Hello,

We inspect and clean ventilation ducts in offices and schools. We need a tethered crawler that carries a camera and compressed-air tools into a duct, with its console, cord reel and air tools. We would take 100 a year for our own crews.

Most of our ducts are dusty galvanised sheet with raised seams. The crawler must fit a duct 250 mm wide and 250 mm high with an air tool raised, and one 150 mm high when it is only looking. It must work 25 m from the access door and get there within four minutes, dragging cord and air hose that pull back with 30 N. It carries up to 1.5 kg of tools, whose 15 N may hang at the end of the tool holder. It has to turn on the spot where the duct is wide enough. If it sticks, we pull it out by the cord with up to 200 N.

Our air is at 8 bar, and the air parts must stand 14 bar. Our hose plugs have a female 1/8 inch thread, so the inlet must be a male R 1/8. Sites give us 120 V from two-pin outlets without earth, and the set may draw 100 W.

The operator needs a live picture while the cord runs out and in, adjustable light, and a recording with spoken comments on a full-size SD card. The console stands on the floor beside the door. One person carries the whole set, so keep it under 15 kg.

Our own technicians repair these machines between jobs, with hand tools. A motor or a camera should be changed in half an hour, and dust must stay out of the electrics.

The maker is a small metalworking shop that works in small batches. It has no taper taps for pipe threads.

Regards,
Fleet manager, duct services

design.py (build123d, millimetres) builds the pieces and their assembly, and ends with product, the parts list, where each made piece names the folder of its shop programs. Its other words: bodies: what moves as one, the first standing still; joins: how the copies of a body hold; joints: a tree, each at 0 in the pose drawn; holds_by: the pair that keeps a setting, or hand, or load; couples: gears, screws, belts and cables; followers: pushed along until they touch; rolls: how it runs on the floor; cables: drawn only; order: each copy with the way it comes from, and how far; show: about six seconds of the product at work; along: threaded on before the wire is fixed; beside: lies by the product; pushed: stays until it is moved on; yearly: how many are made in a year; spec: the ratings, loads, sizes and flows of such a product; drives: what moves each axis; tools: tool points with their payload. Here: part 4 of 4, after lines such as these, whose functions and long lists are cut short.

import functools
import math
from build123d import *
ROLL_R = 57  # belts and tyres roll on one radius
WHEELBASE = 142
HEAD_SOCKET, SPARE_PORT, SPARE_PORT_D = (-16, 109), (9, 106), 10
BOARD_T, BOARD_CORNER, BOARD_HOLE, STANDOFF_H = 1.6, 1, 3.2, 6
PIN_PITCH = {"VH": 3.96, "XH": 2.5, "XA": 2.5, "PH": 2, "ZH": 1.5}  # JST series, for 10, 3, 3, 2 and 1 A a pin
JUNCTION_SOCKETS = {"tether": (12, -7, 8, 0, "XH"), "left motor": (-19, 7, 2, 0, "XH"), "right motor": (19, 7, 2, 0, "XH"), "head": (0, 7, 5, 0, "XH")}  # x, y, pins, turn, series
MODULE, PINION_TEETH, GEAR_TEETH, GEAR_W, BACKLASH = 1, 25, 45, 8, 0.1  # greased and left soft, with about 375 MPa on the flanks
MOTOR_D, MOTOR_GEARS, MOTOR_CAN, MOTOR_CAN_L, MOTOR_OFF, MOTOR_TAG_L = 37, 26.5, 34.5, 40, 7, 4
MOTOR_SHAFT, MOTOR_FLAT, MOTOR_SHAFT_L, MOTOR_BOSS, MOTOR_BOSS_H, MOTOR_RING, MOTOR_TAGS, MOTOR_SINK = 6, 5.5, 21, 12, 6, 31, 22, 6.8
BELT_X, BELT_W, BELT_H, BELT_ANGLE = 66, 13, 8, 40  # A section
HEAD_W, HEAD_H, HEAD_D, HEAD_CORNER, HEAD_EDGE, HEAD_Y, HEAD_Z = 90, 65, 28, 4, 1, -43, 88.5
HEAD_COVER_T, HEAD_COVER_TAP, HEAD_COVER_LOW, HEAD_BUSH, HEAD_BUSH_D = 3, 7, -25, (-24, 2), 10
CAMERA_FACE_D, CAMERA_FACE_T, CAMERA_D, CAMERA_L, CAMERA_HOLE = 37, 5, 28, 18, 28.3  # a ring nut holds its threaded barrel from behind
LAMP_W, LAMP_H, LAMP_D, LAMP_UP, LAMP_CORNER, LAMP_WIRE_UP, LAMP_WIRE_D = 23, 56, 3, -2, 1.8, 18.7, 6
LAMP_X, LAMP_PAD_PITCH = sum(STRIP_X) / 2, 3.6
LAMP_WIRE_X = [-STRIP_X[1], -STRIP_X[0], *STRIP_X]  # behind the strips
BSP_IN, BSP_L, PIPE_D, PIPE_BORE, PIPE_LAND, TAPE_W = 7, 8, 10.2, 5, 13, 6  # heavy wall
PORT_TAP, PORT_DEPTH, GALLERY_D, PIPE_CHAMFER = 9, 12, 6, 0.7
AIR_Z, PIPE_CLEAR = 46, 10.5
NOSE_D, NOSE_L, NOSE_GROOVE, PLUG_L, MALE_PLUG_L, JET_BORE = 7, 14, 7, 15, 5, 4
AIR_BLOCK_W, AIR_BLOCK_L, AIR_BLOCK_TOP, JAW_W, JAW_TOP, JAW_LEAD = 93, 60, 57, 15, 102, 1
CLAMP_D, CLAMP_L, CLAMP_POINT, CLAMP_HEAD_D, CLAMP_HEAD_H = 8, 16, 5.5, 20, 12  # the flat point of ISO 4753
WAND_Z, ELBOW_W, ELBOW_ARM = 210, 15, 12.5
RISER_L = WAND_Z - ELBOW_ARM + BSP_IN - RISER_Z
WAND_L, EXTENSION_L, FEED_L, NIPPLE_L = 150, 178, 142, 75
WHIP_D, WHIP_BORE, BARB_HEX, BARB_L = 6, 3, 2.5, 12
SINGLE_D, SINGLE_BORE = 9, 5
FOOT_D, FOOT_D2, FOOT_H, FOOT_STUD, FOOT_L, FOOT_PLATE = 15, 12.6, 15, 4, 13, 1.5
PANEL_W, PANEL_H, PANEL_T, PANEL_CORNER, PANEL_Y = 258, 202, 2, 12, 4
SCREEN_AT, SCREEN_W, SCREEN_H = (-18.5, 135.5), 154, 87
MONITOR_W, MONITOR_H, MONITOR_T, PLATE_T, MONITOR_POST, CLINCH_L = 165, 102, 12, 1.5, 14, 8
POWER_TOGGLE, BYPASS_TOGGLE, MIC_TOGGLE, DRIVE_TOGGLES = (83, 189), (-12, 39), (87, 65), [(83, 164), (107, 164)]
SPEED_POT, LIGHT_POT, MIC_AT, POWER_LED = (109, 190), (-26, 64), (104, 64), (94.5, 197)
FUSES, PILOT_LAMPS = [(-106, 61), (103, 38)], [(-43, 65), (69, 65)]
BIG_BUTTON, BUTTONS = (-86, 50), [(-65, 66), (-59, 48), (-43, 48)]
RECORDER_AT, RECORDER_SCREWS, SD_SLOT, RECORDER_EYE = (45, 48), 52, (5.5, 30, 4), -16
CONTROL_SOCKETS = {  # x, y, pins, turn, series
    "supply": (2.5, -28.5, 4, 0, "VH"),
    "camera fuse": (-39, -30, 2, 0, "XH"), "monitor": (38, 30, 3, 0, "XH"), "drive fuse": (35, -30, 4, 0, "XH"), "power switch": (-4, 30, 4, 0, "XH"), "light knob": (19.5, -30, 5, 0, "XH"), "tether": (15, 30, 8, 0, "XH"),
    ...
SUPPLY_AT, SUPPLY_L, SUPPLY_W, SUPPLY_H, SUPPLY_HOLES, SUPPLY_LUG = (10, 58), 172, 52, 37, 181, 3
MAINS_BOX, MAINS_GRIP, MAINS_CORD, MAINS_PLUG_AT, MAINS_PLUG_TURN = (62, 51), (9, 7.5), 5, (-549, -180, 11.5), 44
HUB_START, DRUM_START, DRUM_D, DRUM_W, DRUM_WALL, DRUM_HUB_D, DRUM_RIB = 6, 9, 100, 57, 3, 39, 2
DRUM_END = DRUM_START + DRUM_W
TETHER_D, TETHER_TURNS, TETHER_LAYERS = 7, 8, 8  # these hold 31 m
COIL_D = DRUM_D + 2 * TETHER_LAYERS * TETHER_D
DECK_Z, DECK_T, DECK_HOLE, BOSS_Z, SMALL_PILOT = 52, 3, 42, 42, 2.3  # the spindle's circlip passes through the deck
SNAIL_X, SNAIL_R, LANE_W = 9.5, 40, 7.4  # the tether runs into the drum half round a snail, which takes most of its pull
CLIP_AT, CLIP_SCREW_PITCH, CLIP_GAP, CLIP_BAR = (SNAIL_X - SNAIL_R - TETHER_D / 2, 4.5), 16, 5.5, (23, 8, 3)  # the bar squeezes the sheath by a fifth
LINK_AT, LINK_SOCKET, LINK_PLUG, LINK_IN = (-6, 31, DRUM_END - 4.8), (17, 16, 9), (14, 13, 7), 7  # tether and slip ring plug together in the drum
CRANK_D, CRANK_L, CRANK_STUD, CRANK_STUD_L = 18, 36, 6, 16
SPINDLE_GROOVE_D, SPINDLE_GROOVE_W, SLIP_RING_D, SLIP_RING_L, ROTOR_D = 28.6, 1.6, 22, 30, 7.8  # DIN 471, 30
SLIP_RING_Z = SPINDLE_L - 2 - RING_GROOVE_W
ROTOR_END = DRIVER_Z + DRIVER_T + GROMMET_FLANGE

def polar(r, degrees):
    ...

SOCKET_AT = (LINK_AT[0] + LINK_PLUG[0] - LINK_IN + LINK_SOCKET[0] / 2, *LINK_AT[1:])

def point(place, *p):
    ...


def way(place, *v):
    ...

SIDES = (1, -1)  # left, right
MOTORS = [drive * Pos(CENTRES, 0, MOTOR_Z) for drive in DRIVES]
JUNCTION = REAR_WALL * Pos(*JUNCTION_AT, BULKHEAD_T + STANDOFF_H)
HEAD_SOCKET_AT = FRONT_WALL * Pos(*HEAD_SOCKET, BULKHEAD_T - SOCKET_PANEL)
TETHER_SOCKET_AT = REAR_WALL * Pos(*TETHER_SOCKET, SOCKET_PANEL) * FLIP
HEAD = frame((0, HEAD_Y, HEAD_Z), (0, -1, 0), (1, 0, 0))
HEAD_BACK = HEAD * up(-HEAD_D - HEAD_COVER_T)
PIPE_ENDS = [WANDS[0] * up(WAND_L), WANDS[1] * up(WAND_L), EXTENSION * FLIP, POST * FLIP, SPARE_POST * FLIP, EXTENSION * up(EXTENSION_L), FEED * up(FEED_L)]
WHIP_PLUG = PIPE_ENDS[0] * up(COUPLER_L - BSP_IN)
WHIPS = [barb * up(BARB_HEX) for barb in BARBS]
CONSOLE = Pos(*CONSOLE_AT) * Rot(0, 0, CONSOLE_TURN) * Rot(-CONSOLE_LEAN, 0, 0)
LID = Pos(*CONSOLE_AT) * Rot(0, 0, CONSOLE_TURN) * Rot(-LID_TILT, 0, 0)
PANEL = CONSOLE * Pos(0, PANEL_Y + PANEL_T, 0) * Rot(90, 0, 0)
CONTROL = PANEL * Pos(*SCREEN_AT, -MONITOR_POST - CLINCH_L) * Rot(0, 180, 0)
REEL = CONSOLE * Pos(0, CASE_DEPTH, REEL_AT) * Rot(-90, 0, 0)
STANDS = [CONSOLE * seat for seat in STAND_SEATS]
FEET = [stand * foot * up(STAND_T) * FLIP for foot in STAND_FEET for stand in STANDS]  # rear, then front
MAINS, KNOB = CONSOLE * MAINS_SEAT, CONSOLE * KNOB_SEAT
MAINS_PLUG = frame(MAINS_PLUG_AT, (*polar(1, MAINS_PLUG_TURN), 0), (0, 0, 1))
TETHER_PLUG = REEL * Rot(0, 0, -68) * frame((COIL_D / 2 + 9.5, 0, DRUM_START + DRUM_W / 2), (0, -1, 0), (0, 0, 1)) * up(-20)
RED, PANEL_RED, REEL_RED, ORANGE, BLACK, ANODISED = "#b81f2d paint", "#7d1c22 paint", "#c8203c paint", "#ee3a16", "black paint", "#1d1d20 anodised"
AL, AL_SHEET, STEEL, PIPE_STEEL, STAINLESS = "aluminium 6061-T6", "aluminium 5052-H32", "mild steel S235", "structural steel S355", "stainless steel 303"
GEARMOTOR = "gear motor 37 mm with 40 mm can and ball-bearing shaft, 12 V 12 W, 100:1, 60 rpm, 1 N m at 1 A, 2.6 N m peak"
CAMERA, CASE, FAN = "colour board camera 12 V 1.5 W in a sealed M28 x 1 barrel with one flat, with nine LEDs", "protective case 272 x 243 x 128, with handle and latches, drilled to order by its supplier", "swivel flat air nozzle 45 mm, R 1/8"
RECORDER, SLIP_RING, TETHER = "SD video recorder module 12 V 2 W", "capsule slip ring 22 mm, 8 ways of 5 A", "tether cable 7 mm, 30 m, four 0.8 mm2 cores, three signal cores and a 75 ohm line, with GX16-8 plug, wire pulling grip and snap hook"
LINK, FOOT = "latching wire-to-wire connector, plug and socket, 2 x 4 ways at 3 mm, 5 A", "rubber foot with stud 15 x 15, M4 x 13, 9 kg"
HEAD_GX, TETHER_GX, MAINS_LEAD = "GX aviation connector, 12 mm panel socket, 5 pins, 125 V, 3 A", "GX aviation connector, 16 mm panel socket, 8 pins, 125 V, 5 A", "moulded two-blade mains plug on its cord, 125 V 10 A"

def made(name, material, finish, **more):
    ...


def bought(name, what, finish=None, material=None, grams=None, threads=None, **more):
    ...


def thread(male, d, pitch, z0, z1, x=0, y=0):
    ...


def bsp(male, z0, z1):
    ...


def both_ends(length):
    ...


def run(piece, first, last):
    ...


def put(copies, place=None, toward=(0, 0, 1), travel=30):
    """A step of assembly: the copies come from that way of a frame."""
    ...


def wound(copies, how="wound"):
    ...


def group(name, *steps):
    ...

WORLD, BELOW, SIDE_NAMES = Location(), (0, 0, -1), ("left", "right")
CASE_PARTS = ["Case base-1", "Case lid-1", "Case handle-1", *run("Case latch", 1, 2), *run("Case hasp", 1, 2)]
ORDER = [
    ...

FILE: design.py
    group("console", put(CASE_PARTS), put("Ball spacer-1", KNOB, travel=60), {"put": ["Ball knob-1"], "path": [way(KNOB, -5, 0, 4.5), way(CONSOLE, 0, 0, 40)]},
          {"put": ["Knob screw-1"], "path": [way(KNOB, 0, 0, -35), way(PANEL, 0, 0, 50)]},
          *[group(f"stand {n}", put(f"Stand-{n}"), *[step for k in (n, n + 2) for step in (put([f"Foot-{k}", f"Foot stud-{k}"], FEET[k - 1], BELOW), put(f"Stand nut-{k + 4}", FEET[k - 1]))]) for n in (1, 2)],
          put(["@stand 1", "@stand 2"], STANDS[0]), put(run("Stand screw", 1, 4), STANDS[0]), *[{"put": run(piece, 1, 4), "path": [way(STANDS[0], 0, 0, -20), way(PANEL, 0, 0, 90)]} for piece in ("Stand washer", "Stand nut")],
          put("Mains box-1", MAINS), {"put": run("Mains box screw", 1, 2), "path": [way(MAINS, 0, 0, -25), way(PANEL, 0, 0, 90)]},
          put("Back plate-1", PANEL, travel=100), put("Power supply-1", PANEL, travel=100), put(run("Case washer", 1, 2), REEL), put(run("Supply screw", 1, 2), REEL), put(run("Supply washer", 1, 2), PANEL), put(run("Supply nut", 1, 2), PANEL),
          put("Spindle-1", REEL), put(run("Spindle screw", 1, 4), REEL), put(run("Locknut", 1, 4), PANEL), put(["Slip ring-1", "Slip ring rotor-1"], REEL, travel=40), put("Slip ring circlip-1", REEL),
          group("drum", put("Reel-1"), put("Inner flange-1", REEL, BELOW), put(run("Flange screw", 1, 3), REEL, BELOW)), put("@drum", REEL, travel=70), put("Reel circlip-1", REEL),
          group("driver", put("Rotor driver-1"), put("Rotor grommet-1", REEL)), put("@driver", REEL),
          put(["Link socket-1", "Link plug-1"], REEL), put("Tether clip-1", REEL), put(run("Clip screw", 1, 2), REEL),  # the tether's end is plugged in, laid round the snail and clamped
          group("crank", put("Outer flange-1"), put("Crank stud-1", REEL, BELOW), put("Crank handle-1", REEL)), put("@crank", REEL), put(run("Flange screw", 4, 6), REEL), wound(["Tether-1", "Tether plug-1"]),
          put("@panel", PANEL, travel=50), put(run("Panel screw", 1, 7), PANEL), put("Lid foam-1", LID, travel=50), put("Foam rim-1", LID, travel=50), put("Remote-1", LID, travel=50)),
    put("@console", WORLD), put(["Mains plug-1", *run("Mains blade", 1, 2)], WORLD),
]


def members(name):
    """All copies of a group of ORDER."""
    def search(steps):
        for step in steps:
            if "group" in step:
                yield step
                yield from search(step["steps"])
    steps = next(found["steps"] for found in search(ORDER) if found["group"] == name)
    return [copy for step in steps for entry in step.get("put", []) for copy in (members(entry[1:]) if entry[0] == "@" else [entry])]


def lead(d, colour, place, *corners, body="chassis"):
    """A wire laid along corners in a frame, each bent to a radius of four diameters where there is room."""
    corners = [Vector(*c) for c in corners]
    legs = [b - a for a, b in zip(corners, corners[1:])]
    stations = [(corners[0], legs[0])]
    for corner, before, after in zip(corners[1:], legs, legs[1:]):
        reach = min(4 * d * math.tan(math.radians(before.get_angle(after) / 2)) + 0.5, 0.49 * before.length, 0.49 * after.length)
        stations += [(corner - before.normalized() * reach, before), (corner + after.normalized() * reach, after)]
    stations.append((corners[-1], legs[-1]))
    return {"d": d, "finish": f"{colour} plastic", "through": [[body, point(place, *at), way(place, *along.normalized())] for at, along in stations]}


def cord(d, colour, points, first, last, body="chassis"):
    """A cable that hangs freely through points, with its direction at both ends."""
    through = [[body, list(p)] for p in points]
    return {"d": d, "finish": f"{colour} rubber", "through": [through[0] + [first], *through[1:-1], through[-1] + [last]]}


CORES = ("red", "black", "yellow", "orange", "#7a3fb0", "grey", "#e58aa8", "#3aa6c8")


def loom(place, starts, out, ends, back, via=(), d=1.3):
    """One wire from each start to each end; it leaves by the step out, arrives against the step back, and runs with the others past via."""
    spread = lambda k: Vector(1, 1, 1).normalized() * d * (k - (len(starts) - 1) / 2) * 0.6
    return [lead(d, CORES[k], place, a, Vector(a) + Vector(out), *[Vector(v) + spread(k) for v in via], Vector(b) + Vector(back), b) for k, (a, b) in enumerate(zip(starts, ends))]


def socket_pins(x, y, pins, turn, series):
    return [(x + dx, y + dy) for dx, dy in (polar(PIN_PITCH[series] * (k - (pins - 1) / 2), turn) for k in range(pins))]


def circle_pins(place, r, pins, z):
    return [point(place, *polar(r, 360 * k / pins), z) for k in range(pins)]


def junction(name):
    return [point(JUNCTION, *p, BOARD_T) for p in socket_pins(*JUNCTION_SOCKETS[name])]


def control(name):
    return [point(PANEL.inverse() * CONTROL, *p, BOARD_T) for p in socket_pins(*CONTROL_SOCKETS[name])]


def tags(at, z, *offsets):
    return [(at[0] + x, at[1] + y, z) for x, y in offsets]


LOOM_Z, PAIR, TOGGLE_Z = -38, ((-1.5, 0), (1.5, 0)), -13.9
TO_LOOM = (0, 0, LOOM_Z + MONITOR_POST + CLINCH_L + BOARD_T)


def to_panel(name, ends, d=1.3):
    """From a socket of the control board to the tags of a part on the panel."""
    return [lead(d, CORES[k], PANEL, a, (*a[:2], LOOM_Z), (*b[:2], LOOM_Z), b) for k, (a, b) in enumerate(zip(control(name), ends))]


def toggle_tags(at, *which):
    return tags(at, TOGGLE_Z, *[(2.4 * column, 4.7 * row) for column, row in which])


def lamp_pads(x):
    return [(x + s * LAMP_PAD_PITCH / 2, LAMP_WIRE_UP, -LAMP_D) for s in (-1, 1)]


MOTOR_TAG_POINTS = [[point(motor, MOTOR_OFF, s * MOTOR_TAGS / 2, -MOTOR_GEARS - MOTOR_CAN_L - MOTOR_TAG_L + 1) for s in SIDES] for motor in MOTORS]
BUSH_END = [(HEAD_BUSH[0] + x, HEAD_BUSH[1] + y, 4 - HEAD_D) for x, y in (polar(1.4, 72 * k) for k in range(5))]
RECORDER_TOP, RECORDER_SIDE = RECORDER_AT[1] + 6, RECORDER_AT[0] - 30
SUPPLY_IN, SUPPLY_OUT, MAINS_IN = SUPPLY_AT[0] - SUPPLY_L / 2, SUPPLY_AT[0] + SUPPLY_L / 2, PANEL.inverse() * MAINS
DOUBLED = ((-1.5, -1), (-1.5, 1), (1.5, -1), (1.5, 1))
SOCKET_BACK, LINK_PINS = SOCKET_AT[0] + LINK_SOCKET[0] / 2, [(SOCKET_AT[1] + y, SOCKET_AT[2] + z) for z in (-1.5, 1.5) for y in (-4.5, -1.5, 1.5, 4.5)]
LANE_R, LANE_Z, CLIP_Z = SNAIL_R + TETHER_D / 2, DRUM_END - LANE_W / 2, DECK_Z + CLIP_GAP / 2
TETHER_WAY = [(SNAIL_X + x, y, z) for a, z in ((0, LANE_Z), (30, LANE_Z), (60, LANE_Z), (90, LANE_Z), (120, LANE_Z - 1), (150, DECK_Z + 5.5), (170, DECK_Z + 3.6)) for x, y in [polar(LANE_R, -a)]]

# Supply rails
#   120 V AC, 1 A at most: two-blade plug, cord, cord grip, mains box, potted supply with its own input fuse. All of it is double insulated, so nothing is earthed.
#   12 V, 8.3 A: from that supply to the control board; 3 A are drawn at full pull, and 5.8 A while both motors start. The board splits it in two:
#     drive rail, 3 A fuse and the power toggle, which stops both motors; each has two pins and two wires a pole. It feeds the speed control, an NE555 and a MOSFET at 1.4 kHz;
#     camera rail, 1 A through a 2 A fuse and the light knob's switch; it feeds monitor, recorder, microphone amplifier, camera, and the lamps' dimmer.
#       Its branch into the tether has a resettable fuse that holds 0.75 A, since a short at the far end draws too little for the 2 A fuse and too much for the choke.
# Loads
#   Left and right motor: speed control, that side's resettable fuse and spring-return reversing toggle, control board, slip ring, link plug, two tether cores, tether socket, junction board, motor tags.
#     The motors face opposite ways, so the junction board crosses the right one's pair: both toggles forward drive ahead.
#     Through the loop's 1.45 ohm a wheel turns 31 rpm on a light load, 20 rpm at 1.7 N m and 1 A, and stalls at 4.3 N m and 2.3 A. There are no brakes and no encoders.
#     Each resettable fuse holds 1.1 A and trips from 1.95 A, so a jammed motor is cut off within seconds.
#   Lamps, 4 strips of up to 37 mA at the tether's end: linear dimmer, slip ring, tether, junction board, head socket, red head cable, then from strip to strip.
#     The video shares its return with the camera, so nothing on that feed is chopped. The dimmer sinks a steady current, and a choke leaves 3 mV of the speed control's ripple.
#   Camera, 0.13 A: filter on the junction board, head cable; its video comes back the same way to the bypass toggle, whose two poles lead it through the recorder or round it to the monitor, so it always meets one 75 ohm load.
#   Microphone: toggle, a filter against the speed control's ripple, amplifier, recorder. The four buttons go to the recorder's key inputs.
# The tether is wound up, with its plug parked on the reel; at work the plug sits in the socket of the rear bulkhead, and the grip's loop is hooked to the eye under the tail.
CABLES = [
    *[lead(1.2, CORES[k], WORLD, a, (a[0], 183, a[2]), (b[0], 183, 70), (b[0], 183, b[2]), b)  # behind the right motor
      for k, (a, b) in enumerate(zip(circle_pins(TETHER_SOCKET_AT, 3.8, 8, -11), junction("tether")))],
    *loom(WORLD, MOTOR_TAG_POINTS[0], (-1, 0, 12), junction("left motor"), (0, -12, 0), via=[(-42, 142, 121)]),
    *loom(WORLD, MOTOR_TAG_POINTS[1], (1, 0, 12), junction("right motor"), (0, -14, 0), via=[(42, 165, 122)]),
    *loom(WORLD, circle_pins(HEAD_SOCKET_AT, 2.8, 5, -10), (0, 3.5, 0), junction("head"), (0, -12, 0), via=[(HEAD_SOCKET[0], 116, 122), (0, 150, 122)], d=1),
    cord(5, "#a01c34", [point(HEAD_SOCKET_AT, 0, 0, 30), point(HEAD_SOCKET_AT, 0, 0, 42), point(HEAD_BACK, *HEAD_BUSH, -9), point(HEAD, *HEAD_BUSH, 4 - HEAD_D)], [0, -1, 0], [0, -1, 0]),
    *[lead(0.8, CORES[k], HEAD, a, (*a[:2], -16), (-16, a[1], -16), (-16, a[1], -25), (2 * k - 2, a[1], -25), (2 * k - 2, a[1], -CAMERA_L)) for k, a in enumerate(BUSH_END[1:4])],
    *loom(HEAD, BUSH_END[::4], (0, 0, 8), lamp_pads(LAMP_WIRE_X[0]), (0, 0, -13), d=0.8),
    *[wire for a, b in zip(LAMP_WIRE_X, LAMP_WIRE_X[1:]) for wire in loom(HEAD, lamp_pads(a), (0, 0, -13), lamp_pads(b), (0, 0, -13), d=0.8)],

    cord(MAINS_CORD, "black", [point(MAINS_PLUG, 0, 0, 35), (-497, -122, 4), (-462, -98, 3), (-440, -110, 4), point(CONSOLE, -104, 72, -14), point(CONSOLE, -128, 71, 0), point(MAINS, MAINS_GRIP[0], 31, MAINS_GRIP[1]), point(MAINS, MAINS_GRIP[0], 8, MAINS_GRIP[1])],
         way(MAINS_PLUG, 0, 0, 1), way(MAINS, 0, -1, 0)),
    lead(MAINS_CORD, "black", PANEL, point(MAINS_IN, 0, 0, 4), point(MAINS_IN, 0, 0, -14), (SUPPLY_IN - 12, SUPPLY_AT[1], MAINS_IN.position.Z), (SUPPLY_IN, SUPPLY_AT[1], MAINS_IN.position.Z)),  # both cores, sheathed up to the terminal
    *[lead(1.8, CORES[k // 2], PANEL, (SUPPLY_OUT, SUPPLY_AT[1], -53 - 2 * k), (112, SUPPLY_AT[1], -53 - 2 * k), (112, 190, -53 - 2 * k), (x, y, -53 - 2 * k), (x, y, z))  # the loop lets the panel lift out
      for k, (x, y, z) in enumerate(control("supply"))],
    *to_panel("drive fuse", tags(FUSES[0], -26, *DOUBLED), 1.6), *to_panel("camera fuse", tags(FUSES[1], -26, *PAIR)),
    *to_panel("power switch", toggle_tags(POWER_TOGGLE, (-1, 0), (1, 0), (-1, 1), (1, 1)), 1.6), *to_panel("drive LED", tags(POWER_LED, -5, (-1.2, 0), (1.2, 0)), 1),
    *to_panel("speed knob", tags(SPEED_POT, -4.25, (-5, -13), (0, -13), (5, -13)), 1),
    *[wire for side, at in zip(SIDE_NAMES, DRIVE_TOGGLES) for wire in to_panel(f"{side} toggle", toggle_tags(at, (-1, 1), (1, 1), (-1, 0), (1, 0)), 1.6)
      + loom(PANEL, toggle_tags(at, (-1, 1), (1, 1)), (0, 0, -11), toggle_tags(at, (1, -1), (-1, -1)), (0, 0, -11))],
    *to_panel("light knob", tags(LIGHT_POT, -4.25, (-5, -13), (0, -13), (5, -13)) + tags(LIGHT_POT, -8.5, *PAIR)), *to_panel("power lamp", tags(PILOT_LAMPS[0], -14, *PAIR), 1),
    *to_panel("bypass", toggle_tags(BYPASS_TOGGLE, (-1, 0), (-1, 1), (1, 0), (1, 1)), 1), *loom(PANEL, toggle_tags(BYPASS_TOGGLE, (-1, -1)), (0, 0, -6), toggle_tags(BYPASS_TOGGLE, (1, -1)), (0, 0, -6), d=0.7),
    *to_panel("microphone", tags(MIC_AT, -12, *PAIR), 1),
    *to_panel("microphone switch", toggle_tags(MIC_TOGGLE, (1, 0), (1, 1)), 1), *to_panel("microphone lamp", tags(PILOT_LAMPS[1], -14, *PAIR), 1),
    *loom(PANEL, control("recorder"), TO_LOOM, [(RECORDER_SIDE + 15 - 2.5 * k, RECORDER_TOP, LOOM_Z) for k in range(5)], (0, 15, 0), d=1),
    *loom(PANEL, control("monitor"), TO_LOOM, [(x, SCREEN_AT[1] + MONITOR_H / 2, -MONITOR_T / 2) for x, _, _ in control("monitor")], (0, 10, 0), via=[(-56.5, 196.5, LOOM_Z)], d=1),
    *[wire for k, at in enumerate([BIG_BUTTON, *BUTTONS]) for wire in loom(PANEL, tags(at, -12, *PAIR), (0, 0, -10 - 4 * k), [(RECORDER_SIDE, RECORDER_AT[1] - 2 + s, -22 - 4 * k) for s in SIDES], (-15, 0, 0), d=1)],
    *loom(PANEL, circle_pins(PANEL.inverse() * REEL, 4, 8, SLIP_RING_Z - SLIP_RING_L), (0, 0, 40), control("tether"), TO_LOOM, via=[(-90, 110, -55), (-90, 180, -50)]),
    *[lead(1.2, CORES[k], REEL, a, (*a[:2], DRUM_END - 1.5), (SOCKET_BACK + 8, y - 20, z), (SOCKET_BACK + 8, y, z), (SOCKET_BACK, y, z), body="reel")  # from the end of the slip ring's rotor
      for k, (a, (y, z)) in enumerate(zip(circle_pins(WORLD, 2.6, 8, ROTOR_END), LINK_PINS))],
    cord(TETHER_D, "#8e9094", [point(REEL, *p) for p in (*TETHER_WAY, (*CLIP_AT, CLIP_Z), (-32.5, 15.5, DECK_Z + 3.8), (-24, 26.5, DECK_Z + 6.5), (-13, 30.8, LINK_AT[2] - 0.4), LINK_AT)], way(REEL, 0, -1, 0), way(REEL, 1, 0, 0), body="reel"),
    lead(1.5, "grey", REEL, *[(*polar(COIL_D / 2 + out, -a), DRUM_START + z) for out, a, z in ((9, 125, 24), (6, 105, 15), (4, 80, 13), (3, 58, 17), (3, 58, 7), (4, 80, 11))], body="reel"),  # the pulling grip's loop
    cord(TETHER_D, "#8e9094", [point(TETHER_PLUG, 0, 0, 30), *[point(REEL, *polar(COIL_D / 2 + out, -a), DRUM_START + z) for out, a, z in ((11, 100, 27), (9, 125, 24), (10, 150, 21), (12, 175, 19), (11, 200, 19), (7, 225, 20), (3.5, 250, 21))]],
         way(TETHER_PLUG, 0, 0, 1), way(REEL, *polar(1, -342), 0), body="reel"),
]

product = {
    "name": "Tethered duct inspection and air-washing crawler",
    "yearly": 100,
    "pieces": {
        **made("Chassis", "aluminium 6063-T6", RED), **made("Cover", AL_SHEET, RED), **made("Front bulkhead", AL, BLACK), **made("Rear bulkhead", AL, BLACK), **made("Gasket", "foam", "black foam"), **made("Seam strip", "foam", "black foam"),
        **made("Junction board", "FR4", "green plastic"), **made("Motor plate", AL, "aluminium"), **made("Motor gear", "steel C45", "blackened steel"), **made("Axle gear", "steel C45", "blackened steel"),
        **made("Bearing block", AL, ANODISED), **made("Half shaft", STAINLESS, "stainless steel"), **made("Felt ring", "felt", "grey felt"), **made("Seal sleeve", STAINLESS, "stainless steel"),
        **made("Pulley", AL, ANODISED), **made("Wheel core", AL, "aluminium"), **made("Tyre", "rubber", f"{ORANGE} plastic"), **made("Wheel disc", AL, "#e2432c paint"),
        **made("Stub axle", STAINLESS, "stainless steel"), **made("Idler hub", AL, "aluminium"), **made("Idler", "acetal (POM)", "black plastic"),
        **made("Camera head", AL, BLACK), **made("Head cover", STEEL, BLACK), **made("Lamp strip", "FR4", "white plastic"),
        **made("Air block", AL, ANODISED, threads=[{**bsp(False, 0, 0), "from": [0, AIR_BLOCK_L / 2, AIR_Z], "to": [0, AIR_BLOCK_L / 2 - PORT_TAP, AIR_Z]}]),
        **made("Feed pipe", PIPE_STEEL, BLACK, threads=both_ends(FEED_L)), **made("Riser", PIPE_STEEL, BLACK, threads=both_ends(RISER_L)), **made("Bridge", STEEL, BLACK), **made("Spare bridge", STEEL, BLACK),
        **made("Wand", PIPE_STEEL, BLACK, threads=both_ends(WAND_L)), **made("Extension pipe", PIPE_STEEL, BLACK, threads=both_ends(EXTENSION_L)), **made("Whip head", AL, "aluminium"), **made("Ball nozzle", AL, "aluminium"),
        **made("Broom bar", AL, RED), **made("Broom tab", STEEL, BLACK),
        **made("Panel", AL_SHEET, PANEL_RED), **made("Screen guard", "acrylic", "clear"), **made("Monitor plate", AL_SHEET, "aluminium"), **made("Monitor pad", "foam", "black foam"), **made("Control board", "FR4", "green plastic"), **made("Back plate", AL_SHEET, "aluminium"),
        **made("Spindle", "acetal (POM)", "black plastic"), **made("Rotor driver", AL_SHEET, "aluminium"), **made("Lid foam", "foam", "#202126 foam"), **made("Foam rim", "foam", "#202126 foam"),
        **made("Reel", "PA12", "black plastic"), **made("Inner flange", AL_SHEET, REEL_RED), **made("Outer flange", AL_SHEET, REEL_RED), **made("Stand", AL_SHEET, BLACK), **made("Tether eye", STEEL, "zinc steel"),

        **bought("Gearmotor", GEARMOTOR, "zinc steel", "steel", 225, [thread(False, 3, 0.5, 0, -4, MOTOR_OFF + x, y) for x, y in (polar(MOTOR_RING / 2, 60 * k) for k in range(6))]),
        **bought("Motor shaft", GEARMOTOR, "steel", "steel", 7),
        **bought("Bearing inner ring", "BEARING 6000"), **bought("Bearing outer ring", "BEARING 6000"),
        **bought("Bore circlip", "bore circlip DIN 472 26 x 1.2, groove 27.2 x 1.3", "blackened spring steel", "spring steel", 1.6, flexible=True),
        **bought("Shaft circlip", "shaft circlip DIN 471 10 x 1, groove 9.6 x 1.1", "blackened spring steel", "spring steel", 0.4, flexible=True),
        **bought("Reel circlip", "shaft circlip DIN 471 30 x 1.5, groove 28.6 x 1.6", "blackened spring steel", "spring steel", 3.3, flexible=True),
        **bought("Slip ring circlip", "bore circlip DIN 472 22 x 1, groove 23 x 1.1", "blackened spring steel", "spring steel", 1.1, flexible=True),
        **bought("Rotor grommet", "rubber grommet for a 10 mm hole, 10 x 7, 1.5 mm panel", "black rubber", "rubber", 0.6, flexible=True), **bought("Tether clip", "cord clamp bar, 16 mm hole centres, for 6 to 8 mm cable", "black plastic", "PA6-GF30", 0.7),
        **bought("Key", "parallel key DIN6885 A 3 x 3 x 10, steel C45", "bright steel", "steel C45", 0.66),
        **bought("Belt", "welded polyurethane V-belt, A section 13 x 8, 85 Shore A, stretched 4 %", "#ee5222 rubber", "rubber", 60, flexible=True),

        **bought("Bulkhead screw", "ISO7045 M3x8"), **bought("Cover screw", "ISO7045 M3x8"), **bought("Head cover screw", "ISO7045 M3x8"), **bought("Tab screw", "ISO7045 M3x8"), **bought("Recorder screw", "ISO7045 M3x8"),
        **bought("Board screw", "ISO7045 M3x6"), **bought("Plate screw", "ISO7045 M3x6"), **bought("Guard screw", "ISO7045 M3x10", "brass"), **bought("Wheel screw", "ISO7045 M4x45"),
        **bought("Motor screw", "ISO10642 M3x8"), **bought("Spindle screw", "ISO10642 M4x16"), **bought("Gear set screw", "ISO4026 M4x5"),
        **bought("Block screw", "ISO7380 M4x10"), **bought("Hub screw", "ISO7380 M4x10"), **bought("Head screw", "ISO7380 M4x10"), **bought("Air block screw", "ISO7380 M4x10"), **bought("Shoe screw", "ISO7380 M4x10"),
        **bought("Eye screw", "ISO7380 M4x8"), **bought("Clinch nut", "CLINCH M4"), **bought("Stand screw", "ISO7380 M4x16"), **bought("Stand nut", "ISO10511 M4"), **bought("Crank stud", "STUD M6x16"),
        **bought("Clip screw", "TAPPING 2.9x13"), **bought("Flange screw", "TAPPING 3.5x13"), **bought("Stand washer", "large washer ISO7093 M4, 12 x 1", "zinc steel", "steel", 0.8),
        **bought("Supply screw", "ISO7045 M3x16"), **bought("Supply nut", "ISO10511 M3"), **bought("Knob screw", "ISO7380 M6x20"),
        **bought("Case washer", "penny washer M3, 12 x 1", "zinc steel", "steel", 0.8), **bought("Supply washer", "large washer ISO7093 M3, 9 x 0.8", "zinc steel", "steel", 0.35),
        **bought("Idler screw", "ISO4762 M6x12", "blackened steel"), **bought("Idler washer", "ISO7089 M6"), **bought("Axle washer", "ISO7089 M8"), **bought("Axle nut", "ISO7040 M8"),
        **bought("Locknut", "ISO10511 M4"), **bought("Panel screw", "TAPPING 2.9x9.5"), **bought("Mains box screw", "TAPPING 2.9x9.5"), **bought("Clinch standoff", "STANDOFF M3x8"),
        **bought("Hub washer", "washer 4.3 x 16 x 1.5", "zinc steel", "steel", 2.2),
        **bought("Board post", "hexagon standoff M3 x 6, male-female, brass", "brass", "brass", 1.4, [thread(True, 3, 0.5, 0, -5), thread(False, 3, 0.5, STANDOFF_H, 1)]),
        **bought("Monitor post", "tapped brass pillar M3 x 14", "brass", "brass", 2.4, [thread(False, 3, 0.5, 0, MONITOR_POST)]),
        **bought("Clamp screw", "knurled knob screw M8 x 16 with flat point, head 20 x 12, black", "black plastic", "steel", 12, [thread(True, CLAMP_D, 1.25, 0, -CLAMP_L)]),
        **bought("Head socket", HEAD_GX, "nickel", "zinc alloy", 6.2, [thread(True, 12, 1, 0, 9.5)]), **bought("Head socket nut", "socket nut M12 x 1", "nickel", "brass", 1, [thread(False, 12, 1, 0, 2)]),
        **bought("Head plug", "GX aviation plug GX12-5, 5 contacts, 5 mm cable, 125 V, 3 A", "nickel", "zinc alloy", 12.6, [thread(False, 12, 1, 3.7, 8.6)]),
        **bought("Tether socket", TETHER_GX, "nickel", "zinc alloy", 12, [thread(True, 16, 1, 0, 11.5)]), **bought("Tether socket nut", "socket nut M16 x 1", "nickel", "brass", 1.5, [thread(False, 16, 1, 0, 2)]),
        **bought("Blanking plug", "snap-in hole plug 10 mm", "black plastic", "PA6", 0.4), **bought("Strain relief", "snap-in strain relief bush, 10 mm hole, 5 mm cable", "black plastic", "PA6", 0.6),
        **bought("Camera nut", "ring nut M28 x 1", "nickel", "brass", 9, [thread(False, CAMERA_D, 1, 0, 4)]),
        **bought("Camera", CAMERA, ANODISED, "aluminium", 32, [thread(True, CAMERA_D, 1, -2, -CAMERA_L)]), **bought("Camera emitters", CAMERA, "#f4f1d0 plastic", "PC", 1), **bought("Camera lens", CAMERA, "#10121c plastic", "glass", 1),

        **bought("Coupler", "mini quick coupler, self-sealing, Rp 1/8 female, 20 bar", "brass", "brass", 28, [bsp(False, 0, PORT_TAP)]),
        **bought("Wand coupler", "mini quick coupler, self-sealing, Rp 1/8 female, 20 bar, as opened by its plug", "brass", "brass", 28, [bsp(False, 0, PORT_TAP)]),
        **bought("Post coupler", "mini quick coupler, self-sealing, R 1/8 male, 20 bar", "brass", "brass", 34, [bsp(True, 0, -BSP_IN)]),
        **bought("Pipe plug", "mini quick coupling plug, Rp 1/8 female, 20 bar", "brass", "brass", 12, [bsp(False, PLUG_L, PLUG_L - PORT_TAP)]),
        **bought("Tool plug", "mini quick coupling plug, R 1/8 male, 20 bar", "brass", "brass", 11, [bsp(True, MALE_PLUG_L, MALE_PLUG_L + BSP_IN + 1)]),
        **bought("Hose plug", "mini quick coupling plug with 5 mm hose tail, 20 bar", "brass", "brass", 18),
        **bought("Long nipple", "long hexagon nipple R 1/8 x 89, brass", "brass", "brass", 78, [bsp(True, -BSP_IN, 2), bsp(True, NIPPLE_L - 1, NIPPLE_L + BSP_IN)]),
        **bought("Elbow", "bar-stock elbow Rp 1/8 female, black steel", BLACK, "steel", 32, [bsp(False, -ELBOW_ARM, BSP_IN + 0.3 - ELBOW_ARM), {**bsp(False, 0, 0), "from": [0, -ELBOW_ARM, 0], "to": [0, BSP_IN + 0.3 - ELBOW_ARM, 0]}]),
        **bought("End plug", "socket pipe plug R 1/8", RED, "steel", 4, [bsp(True, 0, -BSP_IN)]),
        **bought("Thread tape", "PTFE thread sealing tape", "white plastic", "PTFE", 0.1, flexible=True),
        **bought("Barb", "hose barb M5 for 3 mm bore, with its sealing ring", "nickel", "brass", 1.8, [thread(True, 5, 0.8, 0, -4.5)]),
        **bought("Ferrule", "crimp ferrule for 6 mm hose", ANODISED, "aluminium", 0.2), **bought("Single ferrule", "crimp ferrule for 9 mm hose", ANODISED, "aluminium", 0.7),
        **{name: facts for side in ("Right", "Middle", "Left") for name, facts in bought(f"{side} whip", "rubber air hose 6 x 3, 14 bar, cut to 350", "black rubber", "rubber", 9, flexible=True, tube=WHIP_D).items()},
        **bought("Single whip", "rubber air hose 9 x 5, 14 bar, cut to 450", "black rubber", "rubber", 24, flexible=True, tube=SINGLE_D),
        **bought("Tip stem", FAN, "#ff6a1c plastic", "acetal (POM)", 2, [bsp(True, 0, -BSP_IN)]), **bought("Fan tip", FAN, "#ff6a1c plastic", "acetal (POM)", 7),

        **bought("Case base", CASE, "black plastic", "PP", 640), **bought("Case lid", CASE, "black plastic", "PP", 380), **bought("Case handle", CASE, "black plastic", "PP", 45),
        **bought("Case latch", CASE, "black plastic", "ABS", 6), **bought("Case hasp", CASE, "stainless steel", "stainless steel", 3),
        **bought("Ball knob", "ball knob with brass insert DIN 319 E25, M6, black", "black plastic", "bakelite", 13, [thread(False, 6, 1, 0, 9)]), **bought("Ball spacer", "brass spacer 6.2 x 10 x 8", "brass", "brass", 3.3),
        **bought("Remote", "infrared remote control of the recorder, with its coin cell", "#2a2b30 plastic", "ABS", 18),
        **bought("Power supply", "potted class II power supply 190 x 52 x 37, 100 to 240 V to 12 V 8.3 A, 100 W, with input fuse and sheathed leads", "white plastic", "PC V0", 650),
        **bought("Mains box", "mains junction box with cord grip and two-pole terminal, 250 V 6 A", "black plastic", "PC V0", 22),
        **bought("Mains plug", MAINS_LEAD, "black plastic", "PVC", 8), **bought("Mains blade", MAINS_LEAD, "nickel", "brass", 1.7),
        **bought("Slip ring", SLIP_RING, "black plastic", "PC", 22), **bought("Slip ring rotor", SLIP_RING, "black plastic", "PC", 4),
        **bought("Link socket", LINK, "black plastic", "PA6", 2), **bought("Link plug", LINK, "black plastic", "PA6", 1.5),
        **bought("Crank handle", "revolving handle 18 x 36, M6 tapped, black", "black plastic", "PA6", 16, [thread(False, CRANK_STUD, 1, 0, CRANK_STUD_L)]),
        **bought("Foot", FOOT, "black rubber", "rubber", 2.4), **bought("Foot stud", FOOT, "zinc steel", "steel", 2.6, [thread(True, FOOT_STUD, 0.7, 0, FOOT_L)]),
        **bought("Tether", TETHER, "grey rubber", "rubber", 2100), **bought("Tether plug", TETHER, "#3a3a3e plastic", "zinc alloy", 24),
        **bought("Monitor", "7 inch open-frame video monitor 12 V 5 W", "#34363a plastic", "glass", 210),
        **bought("Recorder", RECORDER, "#1c2550 plastic", "ABS", 45, [thread(False, 3, 0.5, 0, -7, s * RECORDER_SCREWS / 2) for s in SIDES]), **bought("Recorder lamps", RECORDER, "#2fa060 plastic", "PC", 0.5),
        **bought("Drive toggle", "toggle switch M6, (on)-off-(on), DPDT, 5 A 28 V DC", "nickel", "brass", 5.3, [thread(True, 6, 0.75, 0.5, 9)]),
        **bought("Toggle", "toggle switch M6, on-on, DPDT, 5 A 28 V DC", "nickel", "brass", 5.3, [thread(True, 6, 0.75, 0.5, 9)]),
        **bought("Toggle nut", "panel nut M6 x 0.75", "nickel", "brass", 0.4, [thread(False, 6, 0.75, 0, 1.8)]),
        **bought("Speed potentiometer", "rotary potentiometer 16 mm, 100k linear, M7", "zinc steel", "steel", 8, [thread(True, 7, 0.75, 1, 7)]),
        **bought("Light potentiometer", "rotary potentiometer 16 mm, 100k linear, M7, with 5 A switch", "zinc steel", "steel", 11, [thread(True, 7, 0.75, 1, 7)]),
        **bought("Potentiometer nut", "panel nut M7 x 0.75", "nickel", "brass", 0.8, [thread(False, 7, 0.75, 0, 2)]),
        **bought("Speed knob", "push-on control knob 15 x 13, 6 mm shaft, blue", "#232a6e plastic", "ABS", 2), **bought("Light knob", "push-on control knob 15 x 13, 6 mm shaft, green", "#14584c plastic", "ABS", 2),
        **bought("Button", "metal dome push button M8, 24 V 1 A", "nickel", "brass", 6, [thread(True, 8, 0.75, PANEL_T, -8)]),
        **bought("Record button", "metal dome push button M12, 24 V 2 A", "nickel", "brass", 13, [thread(True, 12, 1, PANEL_T, -8)]),
        **bought("Power lamp", "panel LED lamp M8, 12 V, red", "#b0505a plastic", "brass", 4, [thread(True, 8, 0.75, PANEL_T, -8)]),
        **bought("Microphone lamp", "panel LED lamp M8, 12 V, blue", "#56648f plastic", "brass", 4, [thread(True, 8, 0.75, PANEL_T, -8)]),
        **bought("Drive fuse", "panel fuse holder M12 with 5 x 20 fuse, 3 A slow", "black plastic", "PA6-GF30 V0", 6, [thread(True, 12, 1, PANEL_T, -8)]),
        **bought("Camera fuse", "panel fuse holder M12 with 5 x 20 fuse, 2 A", "black plastic", "PA6-GF30 V0", 6, [thread(True, 12, 1, PANEL_T, -8)]),
        **bought("Microphone", "panel electret microphone M12", "#2b2b30 plastic", "ABS", 4, [thread(True, 12, 1, PANEL_T, -8)]),
        **bought("Small panel nut", "panel nut M8 x 0.75", "nickel", "brass", 0.6, [thread(False, 8, 0.75, 0, 2)]), **bought("Large panel nut", "panel nut M12 x 1", "nickel", "brass", 1, [thread(False, 12, 1, 0, 2)]),
        **bought("Drive LED", "LED 3", "#8a3a30 plastic"),
    },
    "bodies": {
        "chassis": ["Chassis-1"],
        **{f"{side} wheel": [f"{piece}-{n}" for piece in ("Half shaft", "Axle gear", "Shaft circlip", "Seal sleeve", "Pulley", "Hub washer", "Hub screw", "Wheel core", "Tyre", "Wheel disc")]
           + run("Key", 2 * n - 1, 2 * n) + run("Bearing inner ring", 2 * n - 1, 2 * n) + run("Wheel screw", 3 * n - 2, 3 * n) for n, side in enumerate(SIDE_NAMES, 1)},
        **{f"{side} motor": [f"Motor shaft-{n}", f"Motor gear-{n}", f"Gear set screw-{n}"] for n, side in enumerate(SIDE_NAMES, 1)},
        **{f"{side} idler": [f"Idler hub-{n}", f"Idler-{n}", f"Bore circlip-{n + 2}", *run("Bearing outer ring", 2 * n + 3, 2 * n + 4)] for n, side in enumerate(SIDE_NAMES, 1)},
        "reel": [*members("drum"), *members("crank"), *run("Flange screw", 4, 6), "Link socket-1", "Link plug-1", "Tether clip-1", *run("Clip screw", 1, 2), "Tether-1", "Tether plug-1"],
        "rotor": ["Slip ring rotor-1", *members("driver")],
    },
    "joins": [
        *[[f"Bearing inner ring-{n}", f"Half shaft-{(n + 1) // 2}", "press"] for n in (1, 2, 3, 4)], *[[f"Bearing outer ring-{n}", f"Idler hub-{(n - 3) // 2}", "press"] for n in (5, 6, 7, 8)],
        *[join for n in (1, 2) for join in ([f"Idler-{n}", f"Idler hub-{n}", "press"], [f"Tyre-{n}", f"Wheel core-{n}", "overmould"], [f"Felt ring-{n}", f"Bearing block-{n}", "glue"])],
        *[[strip, "Chassis-1", "glue"] for strip in run("Seam strip", 1, 2)], *[[pad, "Monitor plate-1", "glue"] for pad in run("Monitor pad", 1, 2)],
        ["Gasket-1", "Front bulkhead-1", "glue"], ["Gasket-2", "Rear bulkhead-1", "glue"], ["Blanking plug-1", "Front bulkhead-1", "snap"], ["Strain relief-1", "Head cover-1", "snap"],
        *[[strip, "Camera head-1", "glue"] for strip in run("Lamp strip", 1, 4)],  # thermal tape
        ["Camera lens-1", "Camera-1", "glue"],
        ["Bridge-1", "Riser-1", "weld"], ["Spare bridge-1", "Riser-2", "weld"],  # TIG fillet under the web, in a jig that sets the riser from the legs' rear edges, and each leg within 0.5 mm of its clamp screw
        ["Pipe plug-1", "Post coupler-1", "snap"], ["Tool plug-1", "Wand coupler-1", "snap"],  # the couplers' balls lock in the plugs' grooves until a sleeve is pulled back
        *[[f"Thread tape-{n}", on, "tie"] for n, on in enumerate(["Wand-1", "Wand-2", "Extension pipe-1", "Riser-1", "Riser-2", "Extension pipe-1"], 1)],
        *[join for n, side in enumerate(("Right", "Middle", "Left"), 1) for join in ([f"{side} whip-1", f"Barb-{n}", "crimp"], [f"Ferrule-{n}", f"{side} whip-1", "crimp"])],
        ["Single whip-1", "Hose plug-1", "crimp"], ["Single ferrule-1", "Single whip-1", "crimp"],
        *[[standoff, "Monitor plate-1", "press"] for standoff in run("Clinch standoff", 1, 4)], ["Speed knob-1", "Speed potentiometer-1", "press"], ["Light knob-1", "Light potentiometer-1", "press"], ["Drive LED-1", "Panel-1", "glue"],
        ["Lid foam-1", "Case lid-1", "press"], ["Foam rim-1", "Lid foam-1", "glue"], ["Remote-1", "Lid foam-1", "rests"],
        ["Slip ring-1", "Spindle-1", "press"], ["Rotor grommet-1", "Rotor driver-1", "snap"], ["Slip ring rotor-1", "Rotor grommet-1", "press"], ["Tether-1", "Reel-1", "linked"],
        *[[clinch, "Chassis-1", "press"] for clinch in run("Clinch nut", 1, 8)], ["Crank stud-1", "Outer flange-1", "press"],
    ],
    "joints": [
        *[joint for s, side, motor in zip(SIDES, SIDE_NAMES, MOTORS) for joint in (
            {"name": f"{side} wheel", "type": "hinge", "on": "chassis", "moves": f"{side} wheel", "at": [s * BELT_X, WHEELBASE, ROLL_R], "axis": [1, 0, 0]},
            {"name": f"{side} motor", "type": "hinge", "on": "chassis", "moves": f"{side} motor", "at": point(motor, 0, 0, 0), "axis": [1, 0, 0]},
            {"name": f"{side} idler", "type": "hinge", "on": "chassis", "moves": f"{side} idler", "at": [s * BELT_X, 0, ROLL_R], "axis": [1, 0, 0]})],
        {"name": "reel", "type": "hinge", "on": "chassis", "moves": "reel", "at": point(REEL, 0, 0, HUB_START), "axis": way(REEL, 0, 0, 1), "holds_by": "hand"},  # the crawler draws it off, and the crank winds it in
        {"name": "rotor", "type": "hinge", "on": "chassis", "moves": "rotor", "at": point(REEL, 0, 0, SLIP_RING_Z), "axis": way(REEL, 0, 0, 1)},  # on the slip ring's own bearings
    ],
    "followers": [{"joint": "rotor", "between": ["Rotor driver-1", "Reel-1"], "pushed": True}],
    "couples": [couple for n, side in enumerate(SIDE_NAMES, 1) for couple in (
        {"follows": f"{side} motor", "drive": f"{side} wheel", "ratio": -GEAR_TEETH / PINION_TEETH, "between": [f"Motor gear-{n}", f"Axle gear-{n}"]},
        {"follows": f"{side} idler", "drive": f"{side} wheel", "between": [f"Idler-{n}", f"Pulley-{n}"], "belt": f"Belt-{n}"})],
    "drives": [{"joint": f"{side} wheel", "by": [f"Gearmotor-{n}", f"Motor shaft-{n}"], "rated": 1.7, "peak": 4.3, "speed": 187, "brake": False} for n, side in enumerate(SIDE_NAMES, 1)],
    "tools": [{"on": "Wand coupler-1", "at": point(WHIP_PLUG, 0, 0, 0), "payload_kg": 1.5}],
    "rolls": {"along": [0, -1, 0], "wheels": [["left wheel", "Tyre-1"], ["right wheel", "Tyre-2"]]},  # it runs on the belts too, which carry the front
    "beside": [copy for name in ("post 2", "extension", "single whip", "blast nozzle", "broom") for copy in members(name)],
    "cables": CABLES,
    "order": ORDER,
    "show": [
        {"light": True, "seconds": 0.3}, {"move": {"roll": 300, "reel": 160}, "seconds": 1.7}, {"move": {"roll": 220}, "seconds": 0.5},
        {"move": {"roll": 400, "reel": 215}, "seconds": 1.1}, {"move": {"roll": 0, "reel": 0}, "seconds": 2.3},
    ],
    "spec": {
        "grams": 11200,
        "volts": 120, "watts": 100,
        "mates": [["Feed pipe-1", "R1/8"]],  # it takes the plug that suits the user's air hose
        "flows": [{"of": "air", "bar": 8, "in": point(PIPE_ENDS[6], 0, 0, PLUG_L + NOSE_L - BSP_IN - 2), "out": point(WHIPS[1], 0, 0, BARB_L + 0.5), "bore": 2}],
        "loads": [{"on": "Tether eye-1", "newtons": 200, "way": [0, 1, 0]}, {"on": "Wand-1", "newtons": 15, "way": [0, 0, -1]}, {"in": "Air block-1", "bar": 14},
                  *[{"joint": f"{side} wheel", "newton_metres": 4.3} for side in SIDE_NAMES]],
    },
}
